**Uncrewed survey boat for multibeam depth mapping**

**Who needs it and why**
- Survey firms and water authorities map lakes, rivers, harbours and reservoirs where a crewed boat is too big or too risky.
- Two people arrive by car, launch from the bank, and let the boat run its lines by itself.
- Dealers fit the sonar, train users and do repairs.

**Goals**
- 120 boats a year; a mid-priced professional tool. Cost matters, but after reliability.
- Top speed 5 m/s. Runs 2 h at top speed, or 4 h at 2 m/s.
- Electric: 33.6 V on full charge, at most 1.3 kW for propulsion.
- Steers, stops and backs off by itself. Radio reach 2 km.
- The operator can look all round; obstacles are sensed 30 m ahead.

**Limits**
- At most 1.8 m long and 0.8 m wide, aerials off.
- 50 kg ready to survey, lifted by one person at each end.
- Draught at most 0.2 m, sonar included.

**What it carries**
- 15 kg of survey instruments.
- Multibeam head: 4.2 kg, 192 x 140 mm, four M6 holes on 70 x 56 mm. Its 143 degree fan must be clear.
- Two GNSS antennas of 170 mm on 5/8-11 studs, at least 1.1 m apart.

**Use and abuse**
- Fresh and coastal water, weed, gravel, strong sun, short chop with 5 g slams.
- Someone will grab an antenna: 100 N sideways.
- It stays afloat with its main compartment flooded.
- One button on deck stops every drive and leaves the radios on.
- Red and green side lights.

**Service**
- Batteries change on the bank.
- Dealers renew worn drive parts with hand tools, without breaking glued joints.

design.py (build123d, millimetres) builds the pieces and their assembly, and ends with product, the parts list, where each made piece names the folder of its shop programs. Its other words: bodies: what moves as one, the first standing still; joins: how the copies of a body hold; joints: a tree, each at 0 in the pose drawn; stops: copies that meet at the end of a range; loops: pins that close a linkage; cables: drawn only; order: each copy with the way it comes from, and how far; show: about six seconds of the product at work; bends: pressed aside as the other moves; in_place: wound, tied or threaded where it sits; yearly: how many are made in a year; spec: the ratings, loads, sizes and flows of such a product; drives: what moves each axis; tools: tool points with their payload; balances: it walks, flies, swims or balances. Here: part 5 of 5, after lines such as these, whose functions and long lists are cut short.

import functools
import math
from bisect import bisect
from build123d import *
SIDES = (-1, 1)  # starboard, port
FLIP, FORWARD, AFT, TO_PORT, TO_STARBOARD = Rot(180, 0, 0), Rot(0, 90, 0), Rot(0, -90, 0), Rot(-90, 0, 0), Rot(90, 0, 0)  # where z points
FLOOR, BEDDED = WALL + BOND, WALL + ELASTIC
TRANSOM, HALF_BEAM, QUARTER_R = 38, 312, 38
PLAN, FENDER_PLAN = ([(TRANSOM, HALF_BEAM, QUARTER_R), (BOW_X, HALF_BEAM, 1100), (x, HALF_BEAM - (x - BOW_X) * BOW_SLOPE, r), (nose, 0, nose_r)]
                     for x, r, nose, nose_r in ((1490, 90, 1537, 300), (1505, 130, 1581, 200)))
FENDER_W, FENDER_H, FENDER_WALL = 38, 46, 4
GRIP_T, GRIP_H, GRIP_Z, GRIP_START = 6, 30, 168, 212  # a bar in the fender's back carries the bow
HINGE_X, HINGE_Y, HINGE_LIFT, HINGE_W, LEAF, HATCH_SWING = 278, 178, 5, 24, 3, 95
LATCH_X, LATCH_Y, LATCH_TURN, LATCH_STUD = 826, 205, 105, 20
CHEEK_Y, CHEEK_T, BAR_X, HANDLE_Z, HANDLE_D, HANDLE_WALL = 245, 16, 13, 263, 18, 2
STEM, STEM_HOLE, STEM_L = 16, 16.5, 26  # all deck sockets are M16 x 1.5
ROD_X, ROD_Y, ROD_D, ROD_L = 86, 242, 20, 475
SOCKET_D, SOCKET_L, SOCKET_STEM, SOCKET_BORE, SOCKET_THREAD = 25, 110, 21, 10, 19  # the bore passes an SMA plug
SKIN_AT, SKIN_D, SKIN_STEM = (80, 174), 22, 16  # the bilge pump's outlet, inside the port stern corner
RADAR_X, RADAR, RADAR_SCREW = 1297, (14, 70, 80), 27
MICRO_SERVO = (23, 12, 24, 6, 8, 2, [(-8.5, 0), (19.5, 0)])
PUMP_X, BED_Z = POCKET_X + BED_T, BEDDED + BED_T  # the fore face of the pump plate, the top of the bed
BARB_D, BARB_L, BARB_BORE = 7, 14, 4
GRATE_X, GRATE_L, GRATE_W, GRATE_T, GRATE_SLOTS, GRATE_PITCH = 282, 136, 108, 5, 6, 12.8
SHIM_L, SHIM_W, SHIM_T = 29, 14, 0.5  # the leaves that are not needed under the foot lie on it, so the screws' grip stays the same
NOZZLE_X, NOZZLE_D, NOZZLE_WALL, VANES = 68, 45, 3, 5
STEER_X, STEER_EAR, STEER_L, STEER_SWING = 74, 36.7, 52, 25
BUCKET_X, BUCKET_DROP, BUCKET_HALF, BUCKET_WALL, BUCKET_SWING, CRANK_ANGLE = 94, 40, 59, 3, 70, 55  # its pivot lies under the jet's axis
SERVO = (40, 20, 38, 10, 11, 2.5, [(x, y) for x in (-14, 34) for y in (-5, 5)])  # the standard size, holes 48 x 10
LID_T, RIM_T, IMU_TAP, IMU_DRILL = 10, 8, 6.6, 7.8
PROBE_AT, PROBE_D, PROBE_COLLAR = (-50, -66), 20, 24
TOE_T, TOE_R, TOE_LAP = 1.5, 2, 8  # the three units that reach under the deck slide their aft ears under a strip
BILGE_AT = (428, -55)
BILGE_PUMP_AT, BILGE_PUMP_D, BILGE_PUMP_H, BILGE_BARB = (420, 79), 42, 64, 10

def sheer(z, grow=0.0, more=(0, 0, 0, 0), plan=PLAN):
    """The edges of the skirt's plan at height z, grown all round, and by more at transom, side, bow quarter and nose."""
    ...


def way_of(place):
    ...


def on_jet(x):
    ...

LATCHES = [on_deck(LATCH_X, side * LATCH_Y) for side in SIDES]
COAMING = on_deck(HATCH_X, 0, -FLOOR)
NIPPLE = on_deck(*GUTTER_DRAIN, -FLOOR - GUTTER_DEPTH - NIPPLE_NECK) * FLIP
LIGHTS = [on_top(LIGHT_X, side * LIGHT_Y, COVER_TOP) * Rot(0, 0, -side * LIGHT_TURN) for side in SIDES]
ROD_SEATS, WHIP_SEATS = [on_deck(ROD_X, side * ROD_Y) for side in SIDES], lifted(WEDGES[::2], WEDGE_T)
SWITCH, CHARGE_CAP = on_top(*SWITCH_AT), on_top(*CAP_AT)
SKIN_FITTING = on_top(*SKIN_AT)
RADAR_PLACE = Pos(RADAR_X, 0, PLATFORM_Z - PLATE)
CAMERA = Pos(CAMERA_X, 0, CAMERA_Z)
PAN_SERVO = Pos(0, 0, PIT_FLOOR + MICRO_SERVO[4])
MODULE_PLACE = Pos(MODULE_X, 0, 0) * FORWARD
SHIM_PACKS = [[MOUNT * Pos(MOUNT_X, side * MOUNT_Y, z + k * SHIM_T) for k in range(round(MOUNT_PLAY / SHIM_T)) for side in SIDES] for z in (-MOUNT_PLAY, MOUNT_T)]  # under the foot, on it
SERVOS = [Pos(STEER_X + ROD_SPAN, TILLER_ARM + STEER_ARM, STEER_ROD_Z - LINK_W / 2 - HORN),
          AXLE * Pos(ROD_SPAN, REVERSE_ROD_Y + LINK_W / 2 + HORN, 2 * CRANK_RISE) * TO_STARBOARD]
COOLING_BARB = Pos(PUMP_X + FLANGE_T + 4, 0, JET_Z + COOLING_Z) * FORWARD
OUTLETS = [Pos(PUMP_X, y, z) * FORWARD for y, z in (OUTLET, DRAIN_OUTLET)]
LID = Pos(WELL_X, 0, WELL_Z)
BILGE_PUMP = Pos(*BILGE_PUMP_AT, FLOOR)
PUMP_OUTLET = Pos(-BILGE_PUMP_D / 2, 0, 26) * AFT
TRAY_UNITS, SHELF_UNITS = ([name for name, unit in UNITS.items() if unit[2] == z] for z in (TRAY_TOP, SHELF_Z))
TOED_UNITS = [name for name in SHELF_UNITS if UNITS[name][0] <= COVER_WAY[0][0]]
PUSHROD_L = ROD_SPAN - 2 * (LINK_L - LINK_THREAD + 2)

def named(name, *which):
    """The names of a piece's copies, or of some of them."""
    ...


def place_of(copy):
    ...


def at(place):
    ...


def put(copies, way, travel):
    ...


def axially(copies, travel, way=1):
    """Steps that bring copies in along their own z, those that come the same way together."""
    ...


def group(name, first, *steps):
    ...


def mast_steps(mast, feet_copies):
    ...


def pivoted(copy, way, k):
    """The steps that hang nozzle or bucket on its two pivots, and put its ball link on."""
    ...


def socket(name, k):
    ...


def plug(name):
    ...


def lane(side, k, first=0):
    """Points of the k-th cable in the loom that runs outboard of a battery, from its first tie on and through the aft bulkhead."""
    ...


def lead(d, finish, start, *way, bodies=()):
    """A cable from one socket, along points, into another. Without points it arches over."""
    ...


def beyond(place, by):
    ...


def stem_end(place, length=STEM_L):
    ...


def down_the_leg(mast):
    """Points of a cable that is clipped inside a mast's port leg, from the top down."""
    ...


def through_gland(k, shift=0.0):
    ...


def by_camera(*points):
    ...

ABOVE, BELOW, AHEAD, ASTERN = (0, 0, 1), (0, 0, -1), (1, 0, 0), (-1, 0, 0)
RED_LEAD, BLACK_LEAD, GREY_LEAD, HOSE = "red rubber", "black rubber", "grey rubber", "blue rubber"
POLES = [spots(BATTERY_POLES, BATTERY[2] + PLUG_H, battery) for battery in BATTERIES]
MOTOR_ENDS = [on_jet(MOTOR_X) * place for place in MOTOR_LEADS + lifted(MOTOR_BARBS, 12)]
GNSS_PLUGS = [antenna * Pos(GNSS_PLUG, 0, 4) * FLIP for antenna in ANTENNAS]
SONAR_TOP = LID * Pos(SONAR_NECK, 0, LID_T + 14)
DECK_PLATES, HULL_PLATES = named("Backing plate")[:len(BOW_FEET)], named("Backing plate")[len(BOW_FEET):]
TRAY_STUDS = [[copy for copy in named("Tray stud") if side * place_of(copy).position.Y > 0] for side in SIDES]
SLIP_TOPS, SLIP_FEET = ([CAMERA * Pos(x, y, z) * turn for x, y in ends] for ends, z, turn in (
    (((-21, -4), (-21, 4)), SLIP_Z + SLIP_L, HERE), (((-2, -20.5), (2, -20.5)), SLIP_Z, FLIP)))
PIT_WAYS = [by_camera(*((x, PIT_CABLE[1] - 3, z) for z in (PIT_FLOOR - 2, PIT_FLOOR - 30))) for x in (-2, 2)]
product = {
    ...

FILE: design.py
    # Rails. 33.6 V: two packs, 80 A, through the combiner. Its main way runs through the 70 A fuse and the contactor to the motor controller
    #   (48 A; three phases and a Hall and thermistor lead to the motor) and the servo supply. Its 15 A tap feeds the power board, and through that the two converters.
    # 7.4 V, 10 A, servo supply: steering and reverse servos (7 A if both stall), with pulses from the autopilot.
    # 24 V, 4 A, isolated: sonar, inertial unit and probe. 12 V, 5 A, isolated: survey computer, and the switch, which feeds bridge and camera by PoE (3.4 A).
    # 12 V, 3 A, power board: contactor coil in series with the stop button, side lights, radar and bilge pump (1.5 A).
    # 5 V, 3 A, power board: bilge sensor, and the autopilot, which feeds the RTK receiver and the radio (1.9 A).
    # 5 V, 3 A, power board, on only while the stop button is shut: camera servos on one bus (1.2 A).
    # The stop button thus cuts all five drives, and leaves the radios and the bilge pump alive.
    # Each lead but the red and black ones has both poles and its signals, and ends in a keyed plug.
    "cables": [
        *(lead(7, finish, POLES[1][k], (395, 138 + 40 * k, 256), (345, 142 + 30 * k, 200), socket("Combiner", k)) for k, finish in enumerate((RED_LEAD, BLACK_LEAD))),
        *(lead(7, finish, POLES[0][k], (420, -128 + 30 * k, 266), (380, 20, 250), (344, 160 + 30 * k, 190), socket("Combiner", 2 + k)) for k, finish in enumerate((RED_LEAD, BLACK_LEAD))),
        lead(7, RED_LEAD, socket("Combiner", 7), socket("Main fuse", 1)),
        lead(7, RED_LEAD, socket("Main fuse", 0), (238, 100, 190), (238, -100, 200), socket("Contactor", 2)),
        lead(7, RED_LEAD, socket("Contactor", 0), socket("Motor controller", 5)),
        lead(7, BLACK_LEAD, socket("Combiner", 4), (310, 80, 185), (310, -130, 190), socket("Motor controller", 6)),
        *(lead(d, finish, socket("Motor controller", k), (365, -160 + 16 * k, 180), (405, -66 + 12 * k, 150), MOTOR_ENDS[k])
          for k, (d, finish) in enumerate(((6, BLACK_LEAD), (6, BLACK_LEAD), (6, BLACK_LEAD), (4, GREY_LEAD)))),
        lead(7, BLACK_LEAD, socket("Combiner", 5), (326, 110, 205), (330, -170, 222), *lane(-1, 0), (1100, -160, 236), plug("supply")),
        lead(5, BLACK_LEAD, socket("Combiner", 6), (326, 130, 214), (336, -170, 230), *lane(-1, 1), stem_end(CHARGE_CAP)),
        lead(4, BLACK_LEAD, socket("Contactor", 1), (280, -215, 196), *lane(-1, 2), (1120, -140, 225), plug("contactor")),
        lead(4, GREY_LEAD, socket("Motor controller", 7), (322, -205, 172), *lane(-1, 3), (1040, -40, 225), socket("Autopilot", 0)),
        lead(3, RED_LEAD, socket("Contactor", 0), socket("Servo supply", 1)),
        lead(3, BLACK_LEAD, socket("Motor controller", 6), socket("Servo supply", 2)),
        lead(4, GREY_LEAD, socket("Servo supply", 0), (300, -200, 160), (330, -215, 178), *lane(-1, 4), (1050, -20, 232), socket("Autopilot", 1)),
        lead(4, GREY_LEAD, SERVOS[0] * Pos(20, 0, 0), (270, 30, 165), (276, -120, 168), socket("Servo supply", 3)),
        lead(4, GREY_LEAD, SERVOS[1] * Pos(20, SERVO[1] / 2, -30) * TO_PORT, (282, -60, 148), (280, -125, 150), socket("Servo supply", 4)),
        lead(3, GREY_LEAD, Pos(*BILGE_AT, FLOOR + 14), (400, -75, 130), (345, -170, 212), *lane(-1, 6), (1150, -80, 228), plug("bilge")),
        lead(4, BLACK_LEAD, BILGE_PUMP * Pos(0, 0, BILGE_PUMP_H), (400, 82, 140), (350, 170, 222), *lane(1, 5), (1150, 20, 234), plug("bilge pump")),
        lead(6, BLACK_LEAD, SONAR_TOP * Pos(0, -5, 0), (575, -60, 245), (722, -80, 222), (742, -170, 196), *lane(-1, 7, 2), (1050, -140, 230), socket("Sonar converter", 0)),
        lead(6, GREY_LEAD, SONAR_TOP * Pos(0, 5, 0), (575, 60, 245), (722, 80, 222), (742, 170, 196), *lane(1, 0, 2), (1130, 120, 232), socket("Ethernet switch", 7)),
        lead(4, GREY_LEAD, SONAR_TOP * Pos(6, 0, 0), (590, -10, 262), socket("Inertial unit", 0)),
        lead(4, GREY_LEAD, LID * Pos(*PROBE_AT, LID_T + 14), SONAR_TOP * Pos(-6, 0, 0)),
        lead(4, GREY_LEAD, socket("Inertial unit", 0), (675, 30, 268), (728, 85, 234), (744, 170, 206), *lane(1, 1, 2), (1040, 130, 226), socket("RTK receiver", 0)),
        lead(5, BLACK_LEAD, plug("sonar converter"), socket("Sonar converter", 1)),
        lead(5, BLACK_LEAD, plug("computer converter"), socket("Computer converter", 2)),
        lead(5, BLACK_LEAD, socket("Computer converter", 0), socket("Survey computer", 3)),
        lead(6, GREY_LEAD, plug("autopilot"), socket("Autopilot", 4)),
        lead(4, BLACK_LEAD, socket("Computer converter", 1), socket("Ethernet switch", 0)),
        lead(4, GREY_LEAD, socket("Autopilot", 7), socket("RTK receiver", 2)),
        lead(4, GREY_LEAD, socket("Autopilot", 5), socket("Radio", 4)),
        lead(5, GREY_LEAD, socket("Autopilot", 9), socket("Ethernet switch", 4)),
        lead(5, GREY_LEAD, socket("Survey computer", 2), socket("Ethernet switch", 5)),
        lead(5, GREY_LEAD, socket("Radio bridge", 3), socket("Ethernet switch", 6)),
        lead(4, BLACK_LEAD, stem_end(SWITCH), (960, -190, 262), (1200, -140, 230), plug("stop")),
        # the side lights' leads have a bight, so that the cover can be raised and they can be unplugged
        *(lead(3, BLACK_LEAD, light * Pos(0, 0, 2) * FLIP, beyond(light, -25), (1040, side * 205, 268), (1020, side * 165, 258), (1070, side * 140, 258), (1160, side * 150, 262), (1235, y, 220), plug(name))
          for light, side, y, name in zip(LIGHTS, SIDES, (-110, -40), ("starboard light", "port light"))),
        # camera: network and tilt servo down to the slip ring, on from its stator, and the pan servo
        lead(3, GREY_LEAD, CAMERA * MODULE_PLACE * Pos(0, -6, -18) * FLIP, *by_camera((-20, -6, -6), (-38, -4, -26), (-26, -4, -41)), SLIP_TOPS[0], bodies=("ball", "ball", "yoke", "yoke", "yoke")),
        lead(2.5, BLACK_LEAD, CAMERA * Pos(-17, 4, 0) * AFT, *by_camera((-28, 4, -10), (-38, 4, -26), (-26, 4, -41)), SLIP_TOPS[1], bodies=("ball", "ball", "yoke", "yoke", "yoke")),
        lead(3, GREY_LEAD, SLIP_FEET[0], *PIT_WAYS[0], (1170, 60, 232), socket("Ethernet switch", 1)),
        lead(2.5, BLACK_LEAD, SLIP_FEET[1], *PIT_WAYS[1], (1180, -40, 232), plug("camera")),
        lead(2.5, BLACK_LEAD, CAMERA * PAN_SERVO * Pos(8, 0, -MICRO_SERVO[2]) * FLIP, (1190, -30, 236), plug("camera")),
        # coaxial leads and the radar
        lead(4, BLACK_LEAD, GNSS_PLUGS[0], (1292, 36, 645), (1258, 66, 612), *down_the_leg("bow")[:2], *through_gland(0, 2.3), (1150, 114, 240), socket("RTK receiver", 4)),
        lead(4, BLACK_LEAD, RADAR_PLACE * Pos(-RADAR[0] / 2 - 6, 22, 16 - RADAR[2]) * AFT, (1245, 70, 516), (1205, 108, 470), *through_gland(0, -2.3), (1230, 20, 240), plug("radar")),
        lead(4, BLACK_LEAD, GNSS_PLUGS[1], (100, 38, 645), (146, 66, 612), *down_the_leg("stern"), (212, 204, 380), *through_gland(1), (290, 245, 215), *lane(1, 2), (1060, 140, 232), socket("RTK receiver", 1)),
        *(lead(5, BLACK_LEAD, stem_end(seat, STEM - SOCKET_L), *(beyond(seat, z) for z in (60, 20, -SOCKET_STEM - 4)), (120, side * (ROD_Y - 12), 228), *cross, *lane(1, 3 + k), socket("Radio bridge", 1 + k))
          for k, (seat, side, cross) in enumerate(zip(ROD_SEATS, SIDES, ([(205, -130, 232), (280, 170, 226)], [])))),
        lead(5, BLACK_LEAD, stem_end(WHIP_SEATS[0]), (935, -170, 278), (905, -30, 250), socket("Radio", 0)),
        lead(5, BLACK_LEAD, stem_end(WHIP_SEATS[1]), (938, 170, 278), (925, 50, 250), socket("Radio", 1)),
        # cooling water: pump, controller, motor, overboard; the gutter's drain; and the bilge pump's hose
        lead(8, HOSE, COOLING_BARB * Pos(0, 0, BARB_L), (222, -12, 138), (280, -100, 180), socket("Motor controller", 9)),
        lead(8, HOSE, socket("Motor controller", 4), (362, -70, 165), MOTOR_ENDS[4]),
        lead(8, HOSE, MOTOR_ENDS[5], (390, -8, 165), (260, -26, 158), OUTLETS[0] * Pos(0, 0, BARB_L)),
        lead(8, HOSE, NIPPLE * Pos(0, 0, BARB_L), (262, -84, 190), OUTLETS[1] * Pos(0, 0, BARB_L)),
        lead(13, HOSE, BILGE_PUMP * PUMP_OUTLET * Pos(0, 0, BARB_L), (330, 82, 45), (230, 92, 100), (160, 170, 150), (105, 228, 190), SKIN_FITTING * Pos(0, 0, -SKIN_STEM - BARB_L) * FLIP),
    ],
    "order": [
        {"put": ["Lower hull-1"]},
        {"put": ["Pocket bedding-1", "Well bedding-1"], "in_place": "poured"}, put(named("Bond spacer"), ABOVE, 10),
        group("pocket", "Pocket hood-1", put(["Pump plate-1"], AHEAD, 20), put(["Pocket frame-1"], ASTERN, 120), put(["Pump bed-1"], AHEAD, 20),
              *axially(["Drain plug-1", "Hull vent-1", *named("Hose nipple")], 15)),
        put(["@pocket"], (1, 0, 1), 260),
        group("well", "Well foot-1", *axially(named("Foot nut"), 5), put(["Well wall-1"], ABOVE, 10), put(["Well rim-1"], ABOVE, 15), *axially(named("Well dowel"), 15)),
        put(["@well"], ABOVE, 190), *axially(named("Keel screw"), 15),
        group("housing", "Bearing housing-1", put(["Lip seal-1"], ASTERN, 12), put(["Housing O-ring-1"], ASTERN, 12),
              *(put([f"Bearing inner ring-{k}", f"Bearing outer ring-{k}"], AHEAD, 25) for k in (1, 2))),
        group("shaft", "Shaft-1", put(["Key-1"], ABOVE, 8), put(["Impeller-1"], ASTERN, 70), put(["Impeller washer-1"], ASTERN, 30), put(["Impeller nut-1"], ASTERN, 30),
              put(["Seal sleeve-1"], AHEAD, 60)),
        group("motor", "Motor mount-1", put(["Motor stator-1", "Motor rotor-1"], AHEAD, 60), *axially(named("Motor screw"), 15)),
        group("pump", "Intake duct-1", *axially(named("Duct insert"), 12), put(["@housing"], AHEAD, 20), put(["@shaft"], ASTERN, 210),
              put(["Shaft clip-1"], ABOVE, 35), put(["Bearing cap-1"], AHEAD, 30), *axially(named("Housing screw"), 80), put(["Coupling-1"], AHEAD, 40),
              *(put([f"Servo case-{k + 1}", f"Servo horn-{k + 1}"], way_of(servo), 40) for k, servo in enumerate(SERVOS)), *axially(named("Servo screw"), 18),
              put(["Flange O-ring-1"], ASTERN, 40)),
        # the pump comes down into its wet sealant with its O-ring clear of the plate; the stator's screws draw it aft, and the grate's follow once that has set
        {"put": ["Duct bedding-1"], "in_place": "poured"},
        {"put": ["@pump"], "path": [[1, 0, 0], [0, 0, 6], [35, 0, 0], [0, 0, 220]]},
        put(["Wear ring-1"], ASTERN, 150), *axially(named("Boot"), 15),
        group("nozzles", "Stator-1", put(["Tail bush-1"], AHEAD, 30), *axially(named("Pivot insert", 1, 2, 3, 4), 12),
              *pivoted("Steering nozzle-1", ASTERN, 0), *pivoted("Reverse bucket-1", (-1, 0, 1), 1), put(named("Pushrod"), AHEAD, 14), *axially(named("Rod nut", 1, 3), PUSHROD_L)),
        put(["@nozzles"], ASTERN, 250), *axially(named("Stator screw"), 22),
        put(["Intake grate-1"], BELOW, 10), *axially(named("Grate screw"), 24),
        # the motor is shimmed and shifted until the coupling's hubs are in line within a quarter of a millimetre
        *(put([leaf], ABOVE, 25) for leaf in named("Motor shim")[:len(SHIM_PACKS[0])]), {"put": ["@motor"], "path": [[15, 0, 0], [0, 0, 48], [-20, 0, 0], [0, 0, 160]]},
        *({"put": [leaf], "path": [[0, 0, 5], [0, math.copysign(2 * SHIM_W, place_of(leaf).position.Y), 0], [0, 0, 160]]} for leaf in named("Motor shim")[len(SHIM_PACKS[0]):]),
        *axially(named("Mount screw") + named("Coupling screw"), 25),
        put(named("Rod nut", 2, 4), AHEAD, 16), *(put([f"Link eye-{k}", f"Link ball-{k}"], AHEAD, 14) for k in (2, 4)), *axially(named("Link screw", 2, 4), 14),
        put([*named("Bearer"), "Bilge sensor-1", "Bilge pump-1"], ABOVE, 190), put(named("Side foam"), ABOVE, 130), put(named("Loom tie"), ABOVE, 40), *axially(HULL_PLATES, 10),
        *(group(f"tray {k + 1}", f"Drive tray-{k + 1}", put(studs, BELOW, 15)) for k, studs in enumerate(TRAY_STUDS)),
        put(["@tray 1"], ABOVE, 130), put(["@tray 2"], ABOVE, 130), put(named("Battery tray"), ABOVE, 130), *axially(named("Tray screw"), 16),
        put([f"{name}-1" for name in TRAY_UNITS], ABOVE, 130),
        group("bay", "Shelf-1", put(named("Board standoff") + named("Shelf clinch nut"), BELOW, 15), put(["Toe strip-1"], ABOVE, 30), put(["Aft bulkhead-1"], ASTERN, 20), put(["Fore bulkhead-1"], AHEAD, 20),
              *axially(named("Shelf screw"), 18), *axially(named("Shelf washer"), 12), *axially(named("Shelf nut"), 12), put(named("Cable transit"), AHEAD, 15), put(["Bow foam-1"], AHEAD, 20),
              put(["Inspection ring-1", "Inspection lid-1"], ASTERN, 15), put(["Limber valve-1"], AHEAD, 25)),
        put(["@bay"], ABOVE, 200),
        {"put": [f"{name}-1" for name in TOED_UNITS], "path": [[TOE_LAP + 1, 0, 0], [0, 0, 80]]},
        put([f"{name}-1" for name in SHELF_UNITS if name not in TOED_UNITS] + ["Power board-1"], ABOVE, 80), *axially(named("Unit nut") + named("Unit screw") + named("Board screw"), 10),
        group("sonar", "Sonar plate-1", put(["Well O-ring-1", "Neck O-ring-1"], BELOW, 10), put(["Sonar head-1"], BELOW, 30), *axially(named("Sonar screw"), 24), put(["Sound speed probe-1"], BELOW, 30), put(["Probe nut-1"], ABOVE, 20),
              put(["Inertial unit-1"], ABOVE, 20), *axially(named("Inertial screw"), 12)),
        put(["@sonar"], ABOVE, 240), *axially(named("Well screw"), 20),
        put(named("Battery"), ABOVE, 140), {"put": named("Strap"), "in_place": "threaded"},
        group("handle", "Handle bar-1", *(put([f"Handle cheek-{k + 1}"], (0, side, 0), 25) for k, side in enumerate(SIDES)), *axially(named("Bar set screw") + named("Bar plug"), 14)),

        group("lid", "Hatch-1", *axially(["Frame tape-1"], 30), *axially(["Hatch frame-1"], 30), *(put([f"Hinge leaf-{k}", f"Hinge strap-{k}"], ABOVE, 15) for k in (1, 2)), *axially(named("Strap screw"), 16), *axially(named("Strap nut"), 10)),
        group("deck", "Deck-1", put(["Coaming-1"], BELOW, 170), *axially(named("Gutter nipple"), 10), *axially(named("Hatch seal"), 15),
              *axially(named("Shell insert"), 8), *axially(DECK_PLATES, 10), put(named("Stern doubler"), -way_of(COAMING), 15), put(named("Deck stop"), BELOW, 45),
              put(named("Wedge", 1, 3), ABOVE, 10), *axially([*named("Antenna socket"), "Whip base-1", "Stub antenna-1", "Stop switch-1", "Charge socket-1", "Cable gland-2", "Skin fitting-1"], 34),
              *axially(named("Wedge", 2, 4), 22), *axially(named("Socket nut"), 27), *axially(named("Antenna jack"), 20),
              *axially(["Panel gasket-1"], 8), *axially(named("Panel spacer"), 8), *axially(["Stern panel-1"], 8), *axially(named("Panel washer"), 5), *axially(named("Panel screw"), 12),
              put(["@handle"], ASTERN, 30), *axially(named("Handle washer"), 5), *axially(named("Handle screw"), 18),
              put(["@lid"], ABOVE, 40), *axially(named("Hinge screw"), 22), *axially(named("Hinge washer"), 12), *axially(named("Hinge nut"), 12),
              *(put([f"Latch base-{k + 1}", f"Latch lever-{k + 1}"], way_of(latch), 25) for k, latch in enumerate(LATCHES)),
              *axially(named("Latch washer"), 15), *axially(named("Latch nut"), 15)),
        put(["@deck"], ABOVE, 260),
        {"put": ["Seam bond-1"], "in_place": "poured"}, {"put": ["Aft bulkhead bond-1", "Fore bulkhead bond-1"], "in_place": "poured"},  # gunned into the gaps
        {"put": named("Hose clip") + named("Bilge hose clip"), "in_place": "opened"},
        put(["Grip bar-1"], AHEAD, 240), *axially(named("Grip screw"), 28),
        {"put": ["Fender-1"], "in_place": "wound"},  # the straight strip is warmed, and pulled round the boat into its glue
        group("eye", "Camera ball-1", *axially(["Pivot insert-5"], 12), put(["Camera module-1"], ASTERN, 85), *axially(named("Module screw"), 15),
              put(["Micro servo case-2", "Micro servo horn-2"], (0, 1, 0), 32), *axially(named("Micro servo screw", 3, 4), 20)),
        group("camera", "Camera base-1", *axially(named("Dome insert"), 8), put(["Micro servo case-1", "Micro servo horn-1"], ABOVE, 105), *axially(named("Micro servo screw", 1, 2), 90),
              put(["Slip ring stator-1", "Slip ring rotor-1"], ABOVE, 70), put(["Camera yoke-1"], ABOVE, 80), *axially(named("Horn screw", 1, 2), 115), put(["@eye"], ABOVE, 80), *axially(named("Horn screw", 3, 4), 10),
              *axially(["Pivot bush-5"], 8), *axially(["Pivot screw-5"], 18), put(["Dome O-ring-1"], ABOVE, 60), put(["Dome-1"], ABOVE, 60), put(["Dome ring-1"], ABOVE, 70), *axially(named("Dome screw"), 10)),
        *(group(f"{side} light", f"{side.title()} lens-1", *axially([f"LED module-{k + 1}"], 12, -1)) for k, side in enumerate(("starboard", "port"))),
        group("cover", "Foredeck cover-1", put(["@camera"], ABOVE, 100), put(["@starboard light"], ABOVE, 15), put(["@port light"], ABOVE, 15),
              *axially(["Cable gland-1"], 20), *axially(["Gland nut-1"], 15)),
        put(["Cover bedding-1"], ABOVE, 20), put(["@cover"], ABOVE, 110), *axially(named("Cover washer"), 5), *axially(named("Cover screw"), 10),
        group("bow mast", *mast_steps("bow", named("Bow hoop foot") + named("Bow brace foot"))),
        group("stern mast", *mast_steps("stern", named("Stern foot")), put(["Side plate-1"], (0, -1, 0), 15)),
        put(["@bow mast"], ABOVE, 60), put(["@stern mast"], ABOVE, 60), *axially(named("Bow mast screw") + named("Stern mast screw"), 20),
        put(["Radar-1"], BELOW, 15), *axially(named("Radar screw"), 12),
        put(named("Post base"), ABOVE, 15), put(named("Antenna post"), ABOVE, 25), *axially(named("Post screw"), 34),
        *axially([*named("GNSS antenna"), *named("Rod antenna"), "Whip-1"], 25),
    ],
    "show": [
        {"move": {"impeller": 720, "camera pan": -120, "camera tilt": 20}, "seconds": 1.2},
        {"move": {"impeller": 2160, "steering": STEER_SWING, "camera pan": 0, "camera tilt": 60}, "seconds": 1.2, "steady": True},
        {"move": {"impeller": 3600, "steering": -STEER_SWING, "camera pan": 120, "camera tilt": 10}, "seconds": 1.2, "steady": True},
        {"move": {"impeller": 4680, "steering": 0, "reverse": BUCKET_SWING, "camera pan": 0, "camera tilt": 0}, "seconds": 1.2},
        {"move": {"impeller": 5040, "reverse": 0, "starboard latch": LATCH_TURN, "port latch": LATCH_TURN}, "seconds": 0.8},
        {"move": {"hatch": HATCH_SWING}, "seconds": 1.2},
    ],
    "spec": {"size": [None, 2 * (HALF_BEAM + FENDER_W), None], "grams": 50000, "volts": 33.6, "watts": 1300, "run_hours": 2,
             "flows": [{"of": "water", "bar": 1, "in": at(Pos(GRATE_X - 20, 0, BED_Z)), "out": at(on_jet(NOZZLE_X + 4)), "bore": 12}],
             "loads": [{"on": "Handle bar-1", "newtons": 280, "way": ABOVE, "at": at(Pos(BAR_X, 0, HANDLE_Z))},
                       {"on": "Grip bar-1", "newtons": 280, "way": ABOVE, "at": at(Pos(sheer(GRIP_Z, GRIP_T / 2, plan=FENDER_PLAN)[6] @ 0.5))}, {"joint": "impeller", "newton_metres": 4}]},
}
